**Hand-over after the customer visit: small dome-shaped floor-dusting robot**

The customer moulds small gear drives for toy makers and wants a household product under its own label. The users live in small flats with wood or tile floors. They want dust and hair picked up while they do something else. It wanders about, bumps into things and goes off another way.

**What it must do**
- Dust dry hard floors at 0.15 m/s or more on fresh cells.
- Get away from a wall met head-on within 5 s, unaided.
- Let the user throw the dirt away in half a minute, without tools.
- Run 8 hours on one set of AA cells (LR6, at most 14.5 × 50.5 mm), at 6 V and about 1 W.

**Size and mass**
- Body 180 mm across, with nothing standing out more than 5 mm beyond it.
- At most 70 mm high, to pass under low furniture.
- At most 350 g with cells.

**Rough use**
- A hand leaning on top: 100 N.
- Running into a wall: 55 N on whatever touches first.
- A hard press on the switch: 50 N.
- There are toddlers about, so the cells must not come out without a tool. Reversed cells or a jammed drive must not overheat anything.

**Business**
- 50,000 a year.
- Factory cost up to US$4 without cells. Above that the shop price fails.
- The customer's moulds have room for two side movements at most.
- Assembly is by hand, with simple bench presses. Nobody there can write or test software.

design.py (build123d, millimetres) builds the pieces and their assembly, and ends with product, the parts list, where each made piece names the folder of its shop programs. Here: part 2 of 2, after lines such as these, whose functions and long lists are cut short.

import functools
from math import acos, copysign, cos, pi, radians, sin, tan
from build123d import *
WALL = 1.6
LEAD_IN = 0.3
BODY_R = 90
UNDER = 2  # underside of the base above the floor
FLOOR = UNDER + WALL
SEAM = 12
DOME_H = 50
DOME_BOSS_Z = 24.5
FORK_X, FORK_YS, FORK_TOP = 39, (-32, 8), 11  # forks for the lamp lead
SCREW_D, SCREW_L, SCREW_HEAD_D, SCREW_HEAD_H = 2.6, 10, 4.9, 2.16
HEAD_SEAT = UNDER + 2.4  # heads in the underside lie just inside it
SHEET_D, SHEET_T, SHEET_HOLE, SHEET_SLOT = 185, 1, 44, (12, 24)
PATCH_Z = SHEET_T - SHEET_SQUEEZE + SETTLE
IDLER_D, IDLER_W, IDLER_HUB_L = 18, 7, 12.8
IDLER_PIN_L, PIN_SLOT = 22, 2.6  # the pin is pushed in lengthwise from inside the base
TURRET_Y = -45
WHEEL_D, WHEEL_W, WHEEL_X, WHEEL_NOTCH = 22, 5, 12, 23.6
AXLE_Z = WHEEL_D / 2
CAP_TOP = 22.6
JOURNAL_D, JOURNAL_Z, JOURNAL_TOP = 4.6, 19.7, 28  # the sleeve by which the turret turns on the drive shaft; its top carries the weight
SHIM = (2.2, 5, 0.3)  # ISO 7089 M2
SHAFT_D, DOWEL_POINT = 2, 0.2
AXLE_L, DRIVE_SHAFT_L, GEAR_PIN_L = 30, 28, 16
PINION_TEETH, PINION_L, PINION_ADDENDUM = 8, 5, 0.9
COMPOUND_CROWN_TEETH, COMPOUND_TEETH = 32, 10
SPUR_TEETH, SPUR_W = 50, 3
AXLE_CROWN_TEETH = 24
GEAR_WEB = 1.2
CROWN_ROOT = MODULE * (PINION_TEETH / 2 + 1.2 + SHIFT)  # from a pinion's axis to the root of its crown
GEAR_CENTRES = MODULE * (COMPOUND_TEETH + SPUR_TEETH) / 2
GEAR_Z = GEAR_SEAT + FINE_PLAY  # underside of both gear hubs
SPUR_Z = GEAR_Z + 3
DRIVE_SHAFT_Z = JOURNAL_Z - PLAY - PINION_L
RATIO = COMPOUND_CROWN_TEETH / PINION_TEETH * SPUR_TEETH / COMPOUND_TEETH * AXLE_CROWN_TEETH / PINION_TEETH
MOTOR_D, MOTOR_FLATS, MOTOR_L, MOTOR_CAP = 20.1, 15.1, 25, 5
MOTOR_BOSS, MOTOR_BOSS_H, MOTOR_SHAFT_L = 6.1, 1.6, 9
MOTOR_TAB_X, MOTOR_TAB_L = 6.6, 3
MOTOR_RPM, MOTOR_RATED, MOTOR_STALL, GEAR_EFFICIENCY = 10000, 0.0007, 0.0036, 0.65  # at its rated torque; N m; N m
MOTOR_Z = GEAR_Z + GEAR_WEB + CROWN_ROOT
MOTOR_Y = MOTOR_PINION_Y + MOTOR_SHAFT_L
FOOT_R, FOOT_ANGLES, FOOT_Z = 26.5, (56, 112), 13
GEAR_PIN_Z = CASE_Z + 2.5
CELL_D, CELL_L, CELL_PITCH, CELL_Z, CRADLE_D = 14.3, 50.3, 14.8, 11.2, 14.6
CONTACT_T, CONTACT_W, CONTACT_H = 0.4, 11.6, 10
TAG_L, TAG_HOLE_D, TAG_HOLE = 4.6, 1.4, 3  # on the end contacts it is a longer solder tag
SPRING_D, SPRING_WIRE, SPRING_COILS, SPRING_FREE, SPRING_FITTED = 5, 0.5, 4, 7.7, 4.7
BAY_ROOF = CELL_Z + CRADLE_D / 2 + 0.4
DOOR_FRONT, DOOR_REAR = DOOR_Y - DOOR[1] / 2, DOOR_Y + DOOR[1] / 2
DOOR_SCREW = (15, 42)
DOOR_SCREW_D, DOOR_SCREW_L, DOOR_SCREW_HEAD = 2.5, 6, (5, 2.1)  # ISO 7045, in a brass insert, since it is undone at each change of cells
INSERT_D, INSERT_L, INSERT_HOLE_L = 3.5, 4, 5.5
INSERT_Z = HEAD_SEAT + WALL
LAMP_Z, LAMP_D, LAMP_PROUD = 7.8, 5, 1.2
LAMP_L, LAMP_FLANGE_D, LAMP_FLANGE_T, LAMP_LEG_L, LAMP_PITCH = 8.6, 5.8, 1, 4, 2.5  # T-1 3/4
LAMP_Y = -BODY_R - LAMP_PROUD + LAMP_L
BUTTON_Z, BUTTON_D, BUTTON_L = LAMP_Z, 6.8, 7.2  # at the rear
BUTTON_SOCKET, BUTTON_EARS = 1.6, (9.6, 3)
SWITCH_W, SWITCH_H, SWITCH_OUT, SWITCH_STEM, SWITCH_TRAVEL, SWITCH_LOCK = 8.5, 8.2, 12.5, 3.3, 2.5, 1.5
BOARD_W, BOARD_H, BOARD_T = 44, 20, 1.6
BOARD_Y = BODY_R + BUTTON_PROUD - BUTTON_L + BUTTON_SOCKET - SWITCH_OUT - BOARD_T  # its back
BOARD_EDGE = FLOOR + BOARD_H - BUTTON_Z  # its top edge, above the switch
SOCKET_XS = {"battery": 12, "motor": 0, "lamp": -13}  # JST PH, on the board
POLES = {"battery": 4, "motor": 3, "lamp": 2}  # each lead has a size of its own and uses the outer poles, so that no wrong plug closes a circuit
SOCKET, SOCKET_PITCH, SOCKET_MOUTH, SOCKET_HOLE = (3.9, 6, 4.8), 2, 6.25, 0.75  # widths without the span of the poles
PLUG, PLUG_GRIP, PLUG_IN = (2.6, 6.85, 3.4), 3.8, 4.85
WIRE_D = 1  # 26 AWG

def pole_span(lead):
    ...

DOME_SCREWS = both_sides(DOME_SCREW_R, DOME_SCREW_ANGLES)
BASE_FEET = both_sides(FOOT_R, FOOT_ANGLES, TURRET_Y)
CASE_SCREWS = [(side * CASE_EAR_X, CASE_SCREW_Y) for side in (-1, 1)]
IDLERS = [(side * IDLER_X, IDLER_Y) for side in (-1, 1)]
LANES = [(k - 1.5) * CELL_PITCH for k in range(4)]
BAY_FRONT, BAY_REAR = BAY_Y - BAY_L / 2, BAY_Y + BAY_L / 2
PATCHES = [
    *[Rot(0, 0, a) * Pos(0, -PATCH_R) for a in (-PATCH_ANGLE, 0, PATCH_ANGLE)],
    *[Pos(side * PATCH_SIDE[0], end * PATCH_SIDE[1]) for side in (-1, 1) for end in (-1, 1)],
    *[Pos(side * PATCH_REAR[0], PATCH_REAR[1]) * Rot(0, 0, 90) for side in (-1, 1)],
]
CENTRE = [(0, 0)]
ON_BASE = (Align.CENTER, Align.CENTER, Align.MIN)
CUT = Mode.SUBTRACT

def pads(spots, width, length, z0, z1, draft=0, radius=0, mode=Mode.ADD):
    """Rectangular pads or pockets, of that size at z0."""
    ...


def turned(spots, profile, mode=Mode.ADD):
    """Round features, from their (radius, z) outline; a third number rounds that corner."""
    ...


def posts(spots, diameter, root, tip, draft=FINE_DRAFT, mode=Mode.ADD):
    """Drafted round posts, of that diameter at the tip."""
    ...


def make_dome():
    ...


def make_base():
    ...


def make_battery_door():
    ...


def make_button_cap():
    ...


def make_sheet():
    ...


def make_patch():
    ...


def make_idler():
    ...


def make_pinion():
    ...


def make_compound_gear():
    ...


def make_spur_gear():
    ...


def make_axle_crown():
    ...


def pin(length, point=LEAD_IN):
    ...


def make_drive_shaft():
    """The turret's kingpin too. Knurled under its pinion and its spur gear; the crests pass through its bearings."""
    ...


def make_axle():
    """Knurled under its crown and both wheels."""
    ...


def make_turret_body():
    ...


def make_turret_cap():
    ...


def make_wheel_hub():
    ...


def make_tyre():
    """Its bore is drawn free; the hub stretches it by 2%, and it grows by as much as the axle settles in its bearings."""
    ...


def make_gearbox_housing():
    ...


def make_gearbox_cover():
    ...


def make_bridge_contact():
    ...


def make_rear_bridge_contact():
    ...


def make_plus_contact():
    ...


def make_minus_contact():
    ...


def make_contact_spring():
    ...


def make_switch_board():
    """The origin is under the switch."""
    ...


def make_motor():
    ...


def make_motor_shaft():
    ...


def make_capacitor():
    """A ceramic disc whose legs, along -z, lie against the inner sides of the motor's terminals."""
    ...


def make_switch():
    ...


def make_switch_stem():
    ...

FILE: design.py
def ph_socket(lead):
    """JST PH, side entry: on the board at z = 0, between its pins; the mouth faces +y."""
    (width, length, height), span = SOCKET, pole_span(lead)
    with BuildPart() as socket:
        pads([(0, SOCKET_MOUTH - length / 2)], span + width, length, 0, height)
        pads([(0, SOCKET_MOUTH - PLUG_IN / 2)], span + PLUG[0], PLUG_IN, (height - PLUG[2]) / 2, (height + PLUG[2]) / 2, mode=CUT)
        pads([(0, SOCKET_MOUTH - 2)], span - 0.6, 4, height / 2, height, mode=CUT)  # keyway
        pads([(k * SOCKET_PITCH - span / 2, 0.05) for k in range(POLES[lead])], 0.5, 0.5, -3.4, height / 2)
    return socket.part


def ph_plug(lead):
    """JST PHR, where it sits in its socket."""
    (width, length, height), span = PLUG, pole_span(lead)
    nose, low = SOCKET_MOUTH - PLUG_IN, (SOCKET[2] - height) / 2
    with BuildPart() as plug:
        pads([(0, nose + length / 2)], span + width + 0.04, length, low, low + height)
        pads([(0, nose + length - 0.4)], span + PLUG_GRIP, 0.8, low - 0.4, low + height + 0.6)  # grip
        pads([(0, nose + length - 2.7)], span - 0.8, 5, low + height, low + height + 0.6)  # key
    return plug.part


def make_socket():
    return ph_socket("lamp")


def make_motor_socket():
    return ph_socket("motor")


def make_battery_socket():
    return ph_socket("battery")


def make_plug():
    return ph_plug("lamp")


def make_motor_plug():
    return ph_plug("motor")


def make_battery_plug():
    return ph_plug("battery")


def make_lamp():
    with BuildPart() as lamp:
        posts(CENTRE, LAMP_D, 0, LAMP_L, 0)
        fillet(lamp.edges().group_by(Axis.Z)[-1], LAMP_D / 2 - 0.01)
        posts(CENTRE, LAMP_FLANGE_D, 0, LAMP_FLANGE_T, 0)
        pads([(side * LAMP_PITCH / 2, 0) for side in (-1, 1)], 0.5, 0.5, 0, -LAMP_LEG_L)
    return lamp.part


def make_cell():
    r, shoulder = CELL_D / 2, CELL_L - 1.2
    with BuildPart() as cell:
        turned(CENTRE, [(0, 0), (r - 0.4, 0), (r, 0.5), (r, shoulder - 0.5), (r - 0.4, shoulder), (2.55, shoulder), (2.55, CELL_L), (0, CELL_L)])
    return cell.part


def pan_screw(diameter, length, head_d, head_h, tip_d, point):
    r, head = diameter / 2, head_d / 2
    with BuildPart() as screw:
        turned(CENTRE, [(0, -length), (tip_d / 2, -length), (r, point - length), (r, 0), (head, 0), (head, 1.25), (1.65, head_h), (0, head_h)])
        for plane in (Plane.XZ, Plane.YZ):  # cross recess
            with BuildSketch(plane):
                Polygon((-1.4, head_h), (-0.4, 0.8), (0.4, 0.8), (1.4, head_h), align=None)
            extrude(amount=0.3, both=True, mode=CUT)
    return screw.part


def make_screw():
    return pan_screw(SCREW_D, SCREW_L, SCREW_HEAD_D, SCREW_HEAD_H, 0.5, 0.8 * SCREW_D)


def make_door_screw():
    return pan_screw(DOOR_SCREW_D, DOOR_SCREW_L, *DOOR_SCREW_HEAD, DOOR_SCREW_D - 2 * LEAD_IN, LEAD_IN)


def make_door_insert():
    with BuildPart() as insert:
        posts(CENTRE, INSERT_D, 0, -INSERT_L, 0)
        posts(CENTRE, DOOR_SCREW_D, 0, -INSERT_L, 0, CUT)
    return insert.part


def make_idler_pin():
    return pin(IDLER_PIN_L, DOWEL_POINT)


def make_gear_pin():
    return pin(GEAR_PIN_L, DOWEL_POINT)


def make_shim_ring():
    with BuildPart() as ring:
        Cylinder(SHIM[1] / 2, SHIM[2], align=ON_BASE)
        Cylinder(SHIM[0] / 2, SHIM[2], align=ON_BASE, mode=CUT)
    return ring.part


if __name__ == "__main__":
    turret_axis = Pos(0, TURRET_Y, 0)
    along_x, along_y, upside_down = Rot(0, 90, 0), Rot(-90, 0, 0), Rot(180, 0, 0)
    forward = Rot(90, 0, 0)  # a piece's +z toward the front, its +y up
    backward = Rot(90, 180, 0)  # a piece's +z toward the rear, its +y up
    half_pitch = Rot(0, 0, 180 / PINION_TEETH)
    motor_place = turret_axis * Pos(0, MOTOR_Y, MOTOR_Z) * forward
    board_place = Pos(0, BOARD_Y, BUTTON_Z) * backward
    switch_place = board_place * Pos(0, 0, BOARD_T)
    socket_places = {lead: switch_place * Pos(x, BOARD_EDGE - SOCKET_MOUTH) for lead, x in SOCKET_XS.items()}
    # Where each cell's spring stands: the cells alternate, and the series ends at the rear
    spring_places = [Pos(x, BAY_REAR - CONTACT_T, CELL_Z) * forward if k % 2 == 0 else Pos(x, BAY_FRONT + CONTACT_T, CELL_Z) * backward for k, x in enumerate(LANES)]
    screw, patch, cell, spring, bridge = make_screw(), make_patch(), make_cell(), make_contact_spring(), make_bridge_contact()
    pinion, hub, tyre, idler, idler_pin = make_pinion(), make_wheel_hub(), make_tyre(), make_idler(), make_idler_pin()

    assembly = Compound(children=[
        Location() * make_base(),  # Base-1
        Location() * make_dome(),  # Dome-1
        Location() * make_battery_door(),  # Battery door-1
        Location() * make_sheet(),  # Sheet-1
        *[Pos(0, 0, PATCH_Z) * place * patch for place in PATCHES],  # Patch
        *[Pos(x, y, IDLER_D / 2) * Rot(0, copysign(90, x), 0) * idler for x, y in IDLERS],  # Idler
        *[Pos(x - IDLER_PIN_L / 2, y, IDLER_D / 2) * along_x * idler_pin for x, y in IDLERS],  # Idler pin
        turret_axis * make_gearbox_housing(),  # Gearbox housing-1
        turret_axis * make_gearbox_cover(),  # Gearbox cover-1
        motor_place * make_motor(),  # Motor-1
        motor_place * make_motor_shaft(),  # Motor shaft-1
        motor_place * Pos(0, 0, -MOTOR_L - MOTOR_TAB_L) * upside_down * make_capacitor(),  # Capacitor-1
        motor_place * Pos(0, 0, MOTOR_SHAFT_L - PINION_L) * half_pitch * pinion,  # Pinion-1
        turret_axis * Pos(0, GEAR_CENTRES, GEAR_PIN_Z) * make_gear_pin(),  # Gear pin-1
        turret_axis * Pos(0, GEAR_CENTRES, GEAR_Z) * make_compound_gear(),  # Compound gear-1
        turret_axis * Pos(0, 0, GEAR_Z) * Rot(0, 0, 180 / SPUR_TEETH) * make_spur_gear(),  # Spur gear-1
        turret_axis * Pos(0, 0, DRIVE_SHAFT_Z) * make_drive_shaft(),  # Drive shaft-1
        turret_axis * Pos(0, 0, DRIVE_SHAFT_Z + PINION_L) * upside_down * half_pitch * pinion,  # Pinion-2
        turret_axis * make_turret_cap(),  # Turret cap-1
        turret_axis * make_turret_body(),  # Turret body-1
        turret_axis * Pos(0, 0, JOURNAL_TOP) * make_shim_ring(),  # Shim ring-1
        turret_axis * Pos(-AXLE_L / 2, 0, AXLE_Z) * along_x * make_axle(),  # Axle-1
        turret_axis * Pos(CROWN_ROOT + GEAR_WEB, 0, AXLE_Z) * Rot(0, -90, 0) * make_axle_crown(),  # Axle crown-1
        *[turret_axis * Pos(side * WHEEL_X, 0, AXLE_Z) * Rot(0, side * 90, 0) * hub for side in (-1, 1)],  # Wheel hub
        *[turret_axis * Pos(side * WHEEL_X, 0, AXLE_Z) * along_x * tyre for side in (-1, 1)],  # Tyre
        *[Pos(side * CELL_PITCH, BAY_FRONT, CELL_Z) * backward * bridge for side in (-1, 1)],  # Bridge contact
        Pos(0, BAY_REAR, CELL_Z) * forward * make_rear_bridge_contact(),  # Rear bridge contact-1
        Pos(LANES[0], BAY_REAR, CELL_Z) * forward * make_minus_contact(),  # Minus contact-1
        Pos(LANES[3], BAY_REAR, CELL_Z) * forward * make_plus_contact(),  # Plus contact-1
        *[place * spring for place in spring_places],  # Contact spring
        *[place * Pos(0, 0, SPRING_FITTED) * cell for place in spring_places],  # Cell
        board_place * make_switch_board(),  # Switch board-1
        switch_place * make_switch(),  # Switch-1
        switch_place * make_switch_stem(),  # Switch stem-1
        switch_place * Pos(0, 0, SWITCH_OUT - BUTTON_SOCKET) * make_button_cap(),  # Button cap-1
        socket_places["battery"] * make_battery_socket(),  # Battery socket-1
        socket_places["battery"] * make_battery_plug(),  # Battery plug-1
        socket_places["motor"] * make_motor_socket(),  # Motor socket-1
        socket_places["motor"] * make_motor_plug(),  # Motor plug-1
        socket_places["lamp"] * make_socket(),  # Socket-1
        socket_places["lamp"] * make_plug(),  # Plug-1
        Pos(0, LAMP_Y, LAMP_Z) * forward * make_lamp(),  # Lamp-1
        *[Pos(x, y, DOME_BOSS_Z - WALL) * upside_down * screw for x, y in DOME_SCREWS],  # Dome screw
        *[Pos(x, y, FOOT_Z + WALL) * screw for x, y in BASE_FEET],  # Mounting screw
        *[turret_axis * Pos(x, y, MOTOR_Z + WALL) * screw for x, y in CASE_SCREWS],  # Gearbox screw
        Pos(*DOOR_SCREW, INSERT_Z) * upside_down * make_door_insert(),  # Door insert-1
        Pos(*DOOR_SCREW, HEAD_SEAT) * upside_down * make_door_screw(),  # Door screw-1
    ])

    def copies(name, count):
        return [f"{name}-{k + 1}" for k in range(count)]

    def moulded(folder, material, finish):
        return {"folder": folder, "material": material, "finish": finish}

    def stamped(folder):
        return {"folder": folder, "material": "brass C260", "finish": "nickel", "set": True}

    def connector(name, poles, grams):
        return {"bought": f"JST PH {name}, {poles} poles, 2 A", "material": "pa66", "finish": "white plastic", "grams": round(grams * poles, 2)}

    def put(names, way=None, travel=None):
        step = {"put": [names] if isinstance(names, str) else names}
        return step | {"from": way, "travel": travel} if way else step

    def wire(colour, *points):
        return {"d": WIRE_D, "finish": f"{colour} plastic", "through": [["frame", list(at), list(way)] for at, way in points]}

    def into_plug(name, side):
        """The last bend of a wire, over the board's edge and down into its plug."""
        x, y = -SOCKET_XS[name] + side * pole_span(name) / 2, BOARD_Y + BOARD_T + SOCKET[2] / 2
        top = FLOOR + BOARD_H + PLUG[1] - PLUG_IN
        return ((x, y - 5, top + 5), REAR), ((x, y, top), DOWN)

    def lamp_wire(colour, side):
        step = side * (WIRE_D / 2 + 0.05)
        return wire(colour, ((side * LAMP_PITCH / 2, LAMP_Y + LAMP_LEG_L, LAMP_Z), REAR), ((6.5, -72.6 - step, LAMP_Z), RIGHT), ((27.5 + step * 0.6, -63.5 - step * 0.8, LAMP_Z), (0.7, 0.7, 0)),
                    *[((FORK_X + step, y, LAMP_Z), REAR) for y in FORK_YS], ((FORK_X + step, 36, 12), (0, 0.9, 0.4)), ((24 + step * 1.5, 58, 26), (-0.7, 0.6, 0.4)), *into_plug("lamp", side))

    UP, DOWN, LEFT, RIGHT, FRONT, REAR = [0, 0, 1], [0, 0, -1], [-1, 0, 0], [1, 0, 0], [0, -1, 0], [0, 1, 0]
    MOTOR = "small brushed DC motor 130, 6 V, 12500 rpm, knurled 2 mm shaft, 0.1 A idle, 1 A stalled"
    SWITCH = "PCB latching push switch 8.5 x 8.5, self-locking, 0.5 A"
    SCREW = {"bought": f"TAPPING {SCREW_D}x{SCREW_L}"}
    SHAFT_RATIO = RATIO * PINION_TEETH / AXLE_CROWN_TEETH
    SHAFT_SPEED = MOTOR_RPM * 6 / SHAFT_RATIO
    RUN = 4500  # degrees of the drive shaft for a run on open floor
    SWIVEL = round(360 * (1 + AXLE_CROWN_TEETH / PINION_TEETH * WHEEL_X / (WHEEL_D / 2)))  # and for one turn of the turret, while one tyre rolls
    CONTACTS = ["Minus contact-1", "Bridge contact-1", "Rear bridge contact-1", "Bridge contact-2", "Plus contact-1"]  # along the series
    SOCKETS = {"battery": "Battery socket", "motor": "Motor socket", "lamp": "Socket"}
    PLUGS = {"battery": "Battery plug", "motor": "Motor plug", "lamp": "Plug"}
    tag, motor_tab_y = (BAY_REAR + TAG_HOLE, BAY_ROOF + WALL + CONTACT_T), TURRET_Y + MOTOR_Y + MOTOR_L + MOTOR_TAB_L

    product = {
        "name": "Robot Cleaner, mini dome floor duster",
        "yearly": 50000,
        "pieces": {
            "Base": moulded("base", "ABS", "black plastic"),
            "Dome": moulded("dome", "ABS", "silver paint"),
            "Battery door": moulded("battery_door", "ABS", "black plastic"),
            "Button cap": moulded("button_cap", "ABS", "black plastic"),
            "Gearbox housing": moulded("gearbox_housing", "PA6", "dark grey plastic"),
            "Gearbox cover": moulded("gearbox_cover", "PA6", "dark grey plastic"),
            "Turret body": moulded("turret_body", "ABS", "black plastic"),
            "Turret cap": moulded("turret_cap", "acetal (POM)", "black plastic"),
            "Wheel hub": moulded("wheel_hub", "PP", "black plastic"),
            "Tyre": moulded("tyre", "rubber NR", "black rubber"),
            "Idler": moulded("idler", "acetal (POM)", "black plastic"),
            "Pinion": {"folder": "pinion", "material": "brass C360", "finish": "brass"},  # plastic teeth would break at the axle if someone leaned on the running robot
            "Compound gear": moulded("compound_gear", "acetal (POM)", "white plastic"),
            "Spur gear": moulded("spur_gear", "PA6", "#efe9d6 plastic"),
            "Axle crown": {"folder": "axle_crown", "material": "die-cast zinc Zamak 5", "finish": "zinc steel"},
            "Drive shaft": {"folder": "drive_shaft", "material": "cold-heading steel C10C", "finish": "nickel"},
            "Axle": {"folder": "axle", "material": "cold-heading steel C10C", "finish": "nickel"},
            "Bridge contact": stamped("bridge_contact"),
            "Rear bridge contact": stamped("rear_bridge_contact"),
            "Plus contact": stamped("plus_contact"),
            "Minus contact": stamped("minus_contact"),
            "Contact spring": {"folder": "contact_spring", "material": "spring steel", "finish": "nickel"},
            "Switch board": {"folder": "switch_board", "material": "FR4", "finish": "green plastic"},
            "Sheet": {"folder": "sheet", "material": "fabric", "finish": "#d9d3c8 fabric"},
            "Patch": {"folder": "patch", "material": "fabric", "finish": "white fabric"},
            "Motor": {"bought": MOTOR, "material": "steel", "finish": "zinc steel", "grams": 16.6},
            "Motor shaft": {"bought": MOTOR, "material": "steel", "finish": "steel", "grams": 0.3},
            "Capacitor": {"bought": "ceramic disc capacitor 100 nF 50 V", "material": "ceramic", "finish": "#c9852f plastic", "grams": 0.15},
            "Switch": {"bought": SWITCH, "material": "pa66", "finish": "black plastic", "grams": 0.97},
            "Switch stem": {"bought": SWITCH, "material": "pom", "finish": "white plastic", "grams": 0.12},
            **{SOCKETS[lead]: connector(f"socket S{poles}B-PH-K", poles, 0.07) for lead, poles in POLES.items()},
            **{PLUGS[lead]: connector(f"plug PHR-{poles} with crimp contacts", poles, 0.05) for lead, poles in POLES.items()},
            "Lamp": {"bought": "LED 5", "finish": "#ff2a3c plastic"},
            "Cell": {"bought": "CELL AA", "grams": 23},
            "Idler pin": {"bought": f"ISO2338 {SHAFT_D}x{IDLER_PIN_L}"},
            "Gear pin": {"bought": f"ISO2338 {SHAFT_D}x{GEAR_PIN_L}"},
            "Shim ring": {"bought": f"ISO7089 M{SHAFT_D}"},
            "Door insert": {"bought": f"INSERT M{DOOR_SCREW_D}x{INSERT_L}"},
            "Door screw": {"bought": f"ISO7045 M{DOOR_SCREW_D}x{DOOR_SCREW_L}"},
            "Dome screw": SCREW, "Mounting screw": SCREW, "Gearbox screw": SCREW,
        },
        "bodies": {
            "frame": ["Base-1"],
            "turret": ["Turret cap-1", "Turret body-1"],
            "axle": ["Axle-1", "Axle crown-1", *copies("Wheel hub", 2), *copies("Tyre", 2)],
            "drive shaft": ["Drive shaft-1", "Pinion-2", "Spur gear-1"],
            "compound gear": ["Compound gear-1"],
            "rotor": ["Motor shaft-1", "Pinion-1"],
            "right idler": ["Idler-1"],
            "left idler": ["Idler-2"],
            "button": ["Switch stem-1", "Button cap-1"],
        },
        "joins": [
            ["Pinion-1", "Motor shaft-1", "press"], ["Pinion-2", "Drive shaft-1", "press"], ["Spur gear-1", "Drive shaft-1", "press"], ["Axle crown-1", "Axle-1", "press"],
            *[[h, "Axle-1", "press"] for h in copies("Wheel hub", 2)],
            *[[t, h, "press"] for t, h in zip(copies("Tyre", 2), copies("Wheel hub", 2))],
            ["Turret body-1", "Turret cap-1", "snap"],
            *[[p, "Base-1", "snap"] for p in copies("Idler pin", 2)],
            ["Battery door-1", "Base-1", "snap"], ["Door insert-1", "Base-1", "press"],  # the insert is pressed in hot
            *[[c, "Base-1", "stake"] for c in CONTACTS],  # a tab folded over the wall
            *[[s, c, "crimp"] for s, c in zip(copies("Contact spring", 4), CONTACTS)],
            ["Capacitor-1", "Motor-1", "solder"], ["Switch-1", "Switch board-1", "solder"], ["Button cap-1", "Switch stem-1", "press"], ["Lamp-1", "Base-1", "glue"],
            *[[f"{SOCKETS[lead]}-1", "Switch board-1", "solder"] for lead in POLES],
            *[[f"{PLUGS[lead]}-1", f"{SOCKETS[lead]}-1", "press"] for lead in POLES],  # the plugs' own friction locks
            *[[p, "Base-1", "glue"] for p in copies("Patch", len(PATCHES))],  # self-adhesive
            *[["Sheet-1", p, "glue"] for p in copies("Patch", len(PATCHES))],
        ],
        # The turret is a differential. It turns on the drive shaft, from which its angle is counted, and touches the frame only with the 4 mm end of its sleeve.
        # On open floor (0.25 N of drag against 0.9 N of grip) both tyres roll, at 0.2 m/s, and keep it straight because they are locked together.
        # At a wall one tyre skids and the other rolls round the turret's axis: the turret comes round at 23% of the shaft's speed, half a turn in 0.3 s.
        # The pinion turns it with up to 3.2 mN m (1.4 on a dusty floor) and the shaft's own drag helps, against 0.25 mN m at the greased shim ring (0.6 dry).
        "joints": [
            {"name": "drive shaft", "type": "hinge", "on": "frame", "moves": "drive shaft", "at": [0, TURRET_Y, GEAR_Z], "axis": UP},
            {"name": "turret", "type": "hinge", "on": "drive shaft", "moves": "turret", "at": [0, TURRET_Y, CAP_TOP], "axis": UP},
            {"name": "axle", "type": "hinge", "on": "turret", "moves": "axle", "at": [0, TURRET_Y, AXLE_Z], "axis": RIGHT},
            {"name": "compound gear", "type": "hinge", "on": "frame", "moves": "compound gear", "at": [0, TURRET_Y + GEAR_CENTRES, SPUR_Z], "axis": UP},
            {"name": "rotor", "type": "hinge", "on": "frame", "moves": "rotor", "at": [0, TURRET_Y + MOTOR_Y, MOTOR_Z], "axis": REAR},
            {"name": "right idler", "type": "hinge", "on": "frame", "moves": "right idler", "at": [*IDLERS[0], IDLER_D / 2], "axis": RIGHT},
            {"name": "left idler", "type": "hinge", "on": "frame", "moves": "left idler", "at": [*IDLERS[1], IDLER_D / 2], "axis": RIGHT},
            {"name": "button", "type": "slide", "on": "frame", "moves": "button", "at": [0, BODY_R, BUTTON_Z], "axis": FRONT, "range": [0, SWITCH_TRAVEL]},
        ],
        "couples": [
            {"follows": "axle", "drive": "turret", "ratio": PINION_TEETH / AXLE_CROWN_TEETH, "between": ["Axle crown-1", "Pinion-2"]},
            {"follows": "compound gear", "drive": "drive shaft", "ratio": -SPUR_TEETH / COMPOUND_TEETH, "between": ["Compound gear-1", "Spur gear-1"]},
            {"follows": "rotor", "drive": "compound gear", "ratio": COMPOUND_CROWN_TEETH / PINION_TEETH, "between": ["Pinion-1", "Compound gear-1"]},
        ],
        "drives": [
            {"joint": "drive shaft", "by": ["Motor-1", "Motor shaft-1"], "rated": round(MOTOR_RATED * SHAFT_RATIO * GEAR_EFFICIENCY, 4),
             "peak": round(MOTOR_STALL * SHAFT_RATIO * GEAR_EFFICIENCY, 3), "speed": SHAFT_SPEED},
        ],
        "rolls": {"along": FRONT, "wheels": [["axle", "Tyre-1", "Tyre-2"], ["right idler", "Idler-1"], ["left idler", "Idler-2"]], "driven_by": "axle"},  # it runs whichever way the turret points
        # One rail: 6 V from four AA cells in series; 0.14 A running, 0.2 A at a wall, 0.8 A with the motor stalled (0.55 A on spent cells); 26 AWG wire, 2 A plugs.
        # Battery lead (J1) -> transistor against reversed cells -> resettable fuse (holds 0.25 A, sure to trip at 0.5 A) -> motor lead (J2) with a flyback diode -> switching transistor (5 A).
        # The latching switch (0.5 A), the only stop, feeds that transistor's gate and, through 390 ohm, the lamp lead (J3, 10 mA).
        # The motor has no brake or encoder, and there is no sensor. No wire crosses the swivel.
        "cables": [
            wire("red", ((LANES[3], *tag), UP), ((16, 45, 27), (-0.8, 0.6, 0)), ((-4, 56, 27), (-0.8, 0.6, 0)), *into_plug("battery", 1)),
            wire("black", ((LANES[0], *tag), UP), ((-21, 47, 27.5), (0.2, 1, 0.1)), *into_plug("battery", -1)),
            wire("black", ((MOTOR_TAB_X, motor_tab_y, MOTOR_Z), REAR), ((2, 45, 33), REAR), *into_plug("motor", 1)),
            wire("red", ((-MOTOR_TAB_X, motor_tab_y, MOTOR_Z), REAR), ((-2, 45, 33), REAR), *into_plug("motor", -1)),
            lamp_wire("red", 1),
            lamp_wire("black", -1),
        ],
        "order": [
            {"group": "right wheel", "steps": [put("Wheel hub-1"), put("Tyre-1", LEFT, 8)]},
            {"group": "left wheel", "steps": [put("Wheel hub-2"), put("Tyre-2", RIGHT, 8)]},
            {"group": "axle", "steps": [put("Axle-1"), put("Axle crown-1", RIGHT, 18), put("@right wheel", LEFT, 8), put("@left wheel", RIGHT, 8)]},
            {"group": "shaft", "steps": [put("Drive shaft-1"), put("Pinion-2", DOWN, 7)]},
            {"group": "swivel", "steps": [put("Turret cap-1"), put("@shaft", DOWN, 40), put("Shim ring-1", UP, 18)]},
            {"group": "motor", "steps": [put(["Motor-1", "Motor shaft-1"]), put("Pinion-1", FRONT, 7), put("Capacitor-1", REAR, 5)]},
            # The shim ring, the sleeve, all bearings and the plastic gears' teeth get silicone grease. The axle crown gets a little PAO grease, since silicone
            # protects metal on metal badly. The spur gear is pressed on while the turret is still open:
            # an anvil stands under the shaft's foot, and the punch stops on the shaft's top, which sets the end float. Only then do the axle and the turret's body go in.
            {"group": "drive", "steps": [put("Gearbox housing-1"), put("Compound gear-1", UP, 14), put("Gear pin-1", UP, 18), put("@swivel", DOWN, 35), put("Spur gear-1", UP, 14),
                                         put("@motor", UP, 18), put("Gearbox cover-1", UP, 14), put(copies("Gearbox screw", 2), UP, 18),
                                         put("@axle", DOWN, 20), put("Turret body-1", DOWN, 24)]},
            {"group": "minus end", "steps": [put("Minus contact-1"), put("Contact spring-1", FRONT, 3)]},
            {"group": "first bridge", "steps": [put("Bridge contact-1"), put("Contact spring-2", REAR, 3)]},
            {"group": "second bridge", "steps": [put("Rear bridge contact-1"), put("Contact spring-3", FRONT, 3)]},
            {"group": "third bridge", "steps": [put("Bridge contact-2"), put("Contact spring-4", REAR, 3)]},
            {"group": "board", "steps": [put("Switch board-1"), put(["Switch-1", "Switch stem-1"], REAR, 6), put([f"{name}-1" for name in SOCKETS.values()], REAR, 6)]},
            put("Base-1"),
            *[put(name, DOWN, 25) for name in ("Door insert-1", "@minus end", "@first bridge", "@second bridge", "@third bridge", "Plus contact-1")],
            *[step for k, (x, _) in enumerate(IDLERS, 1) for step in (
                put(f"Idler-{k}", DOWN, 25), {"put": [f"Idler pin-{k}"], "path": [[copysign(IDLER_PIN_L + 3, -x), 0, 0], [0, 0, 25]]})],
            {"put": ["Lamp-1"], "path": [[0, 9, 0], [0, 0, 25]]},
            {"put": ["Button cap-1"], "path": [[0, -9, 0], [0, 0, 25]]},
            put("@board", UP, 25) | {"aside": {"Button cap-1": [0, BUTTON_SOCKET + 0.1, 0]}},  # the cap is then pressed back onto the stem
            put("@drive", UP, 28),
            put(copies("Mounting screw", 4), UP, 42),
            put([f"{name}-1" for name in PLUGS.values()], UP, 8),
            put("Dome-1", UP, 40),
            put(copies("Dome screw", 6), DOWN, 28),
            put(copies("Patch", len(PATCHES)), DOWN, 5),
            put(copies("Cell", 4), DOWN, 20),
            {"put": ["Battery door-1"], "turn": {"at": [0, DOOR_FRONT, UNDER], "axis": RIGHT, "angle": -25}, "path": [[0, 2, -1], [0, 0, -12]]},
            put("Door screw-1", DOWN, 12),
            put("Sheet-1", DOWN, 5),
        ],
        "show": [
            {"move": {"button": SWITCH_TRAVEL}, "seconds": 0.3},
            {"move": {"button": SWITCH_LOCK}, "seconds": 0.2},
            {"light": True, "seconds": 0.2},
            {"move": {"drive shaft": -RUN, "turret": RUN}, "seconds": RUN / SHAFT_SPEED, "steady": True},
            {"move": {"drive shaft": -RUN - SWIVEL, "turret": RUN + SWIVEL - 360}, "seconds": 2, "steady": True},
            {"move": {"drive shaft": -2 * RUN - SWIVEL, "turret": 2 * RUN + SWIVEL - 360}, "seconds": RUN / SHAFT_SPEED, "steady": True},
        ],
        "spec": {"size": [SHEET_D, SHEET_D, SEAM + DOME_H], "grams": 307, "volts": 6, "watts": 1, "run_hours": 8,  # the mass, with cells, is an estimate
                 "loads": [{"on": "Dome-1", "newtons": 100, "way": DOWN, "at": [0, 0, SEAM + DOME_H]},  # a hand leaning on it
                           {"on": "Lamp-1", "newtons": 55, "way": REAR, "at": [0, -BODY_R - LAMP_PROUD, LAMP_Z]},  # a wall at full speed
                           {"joint": "button", "newtons": 50}]},
    }
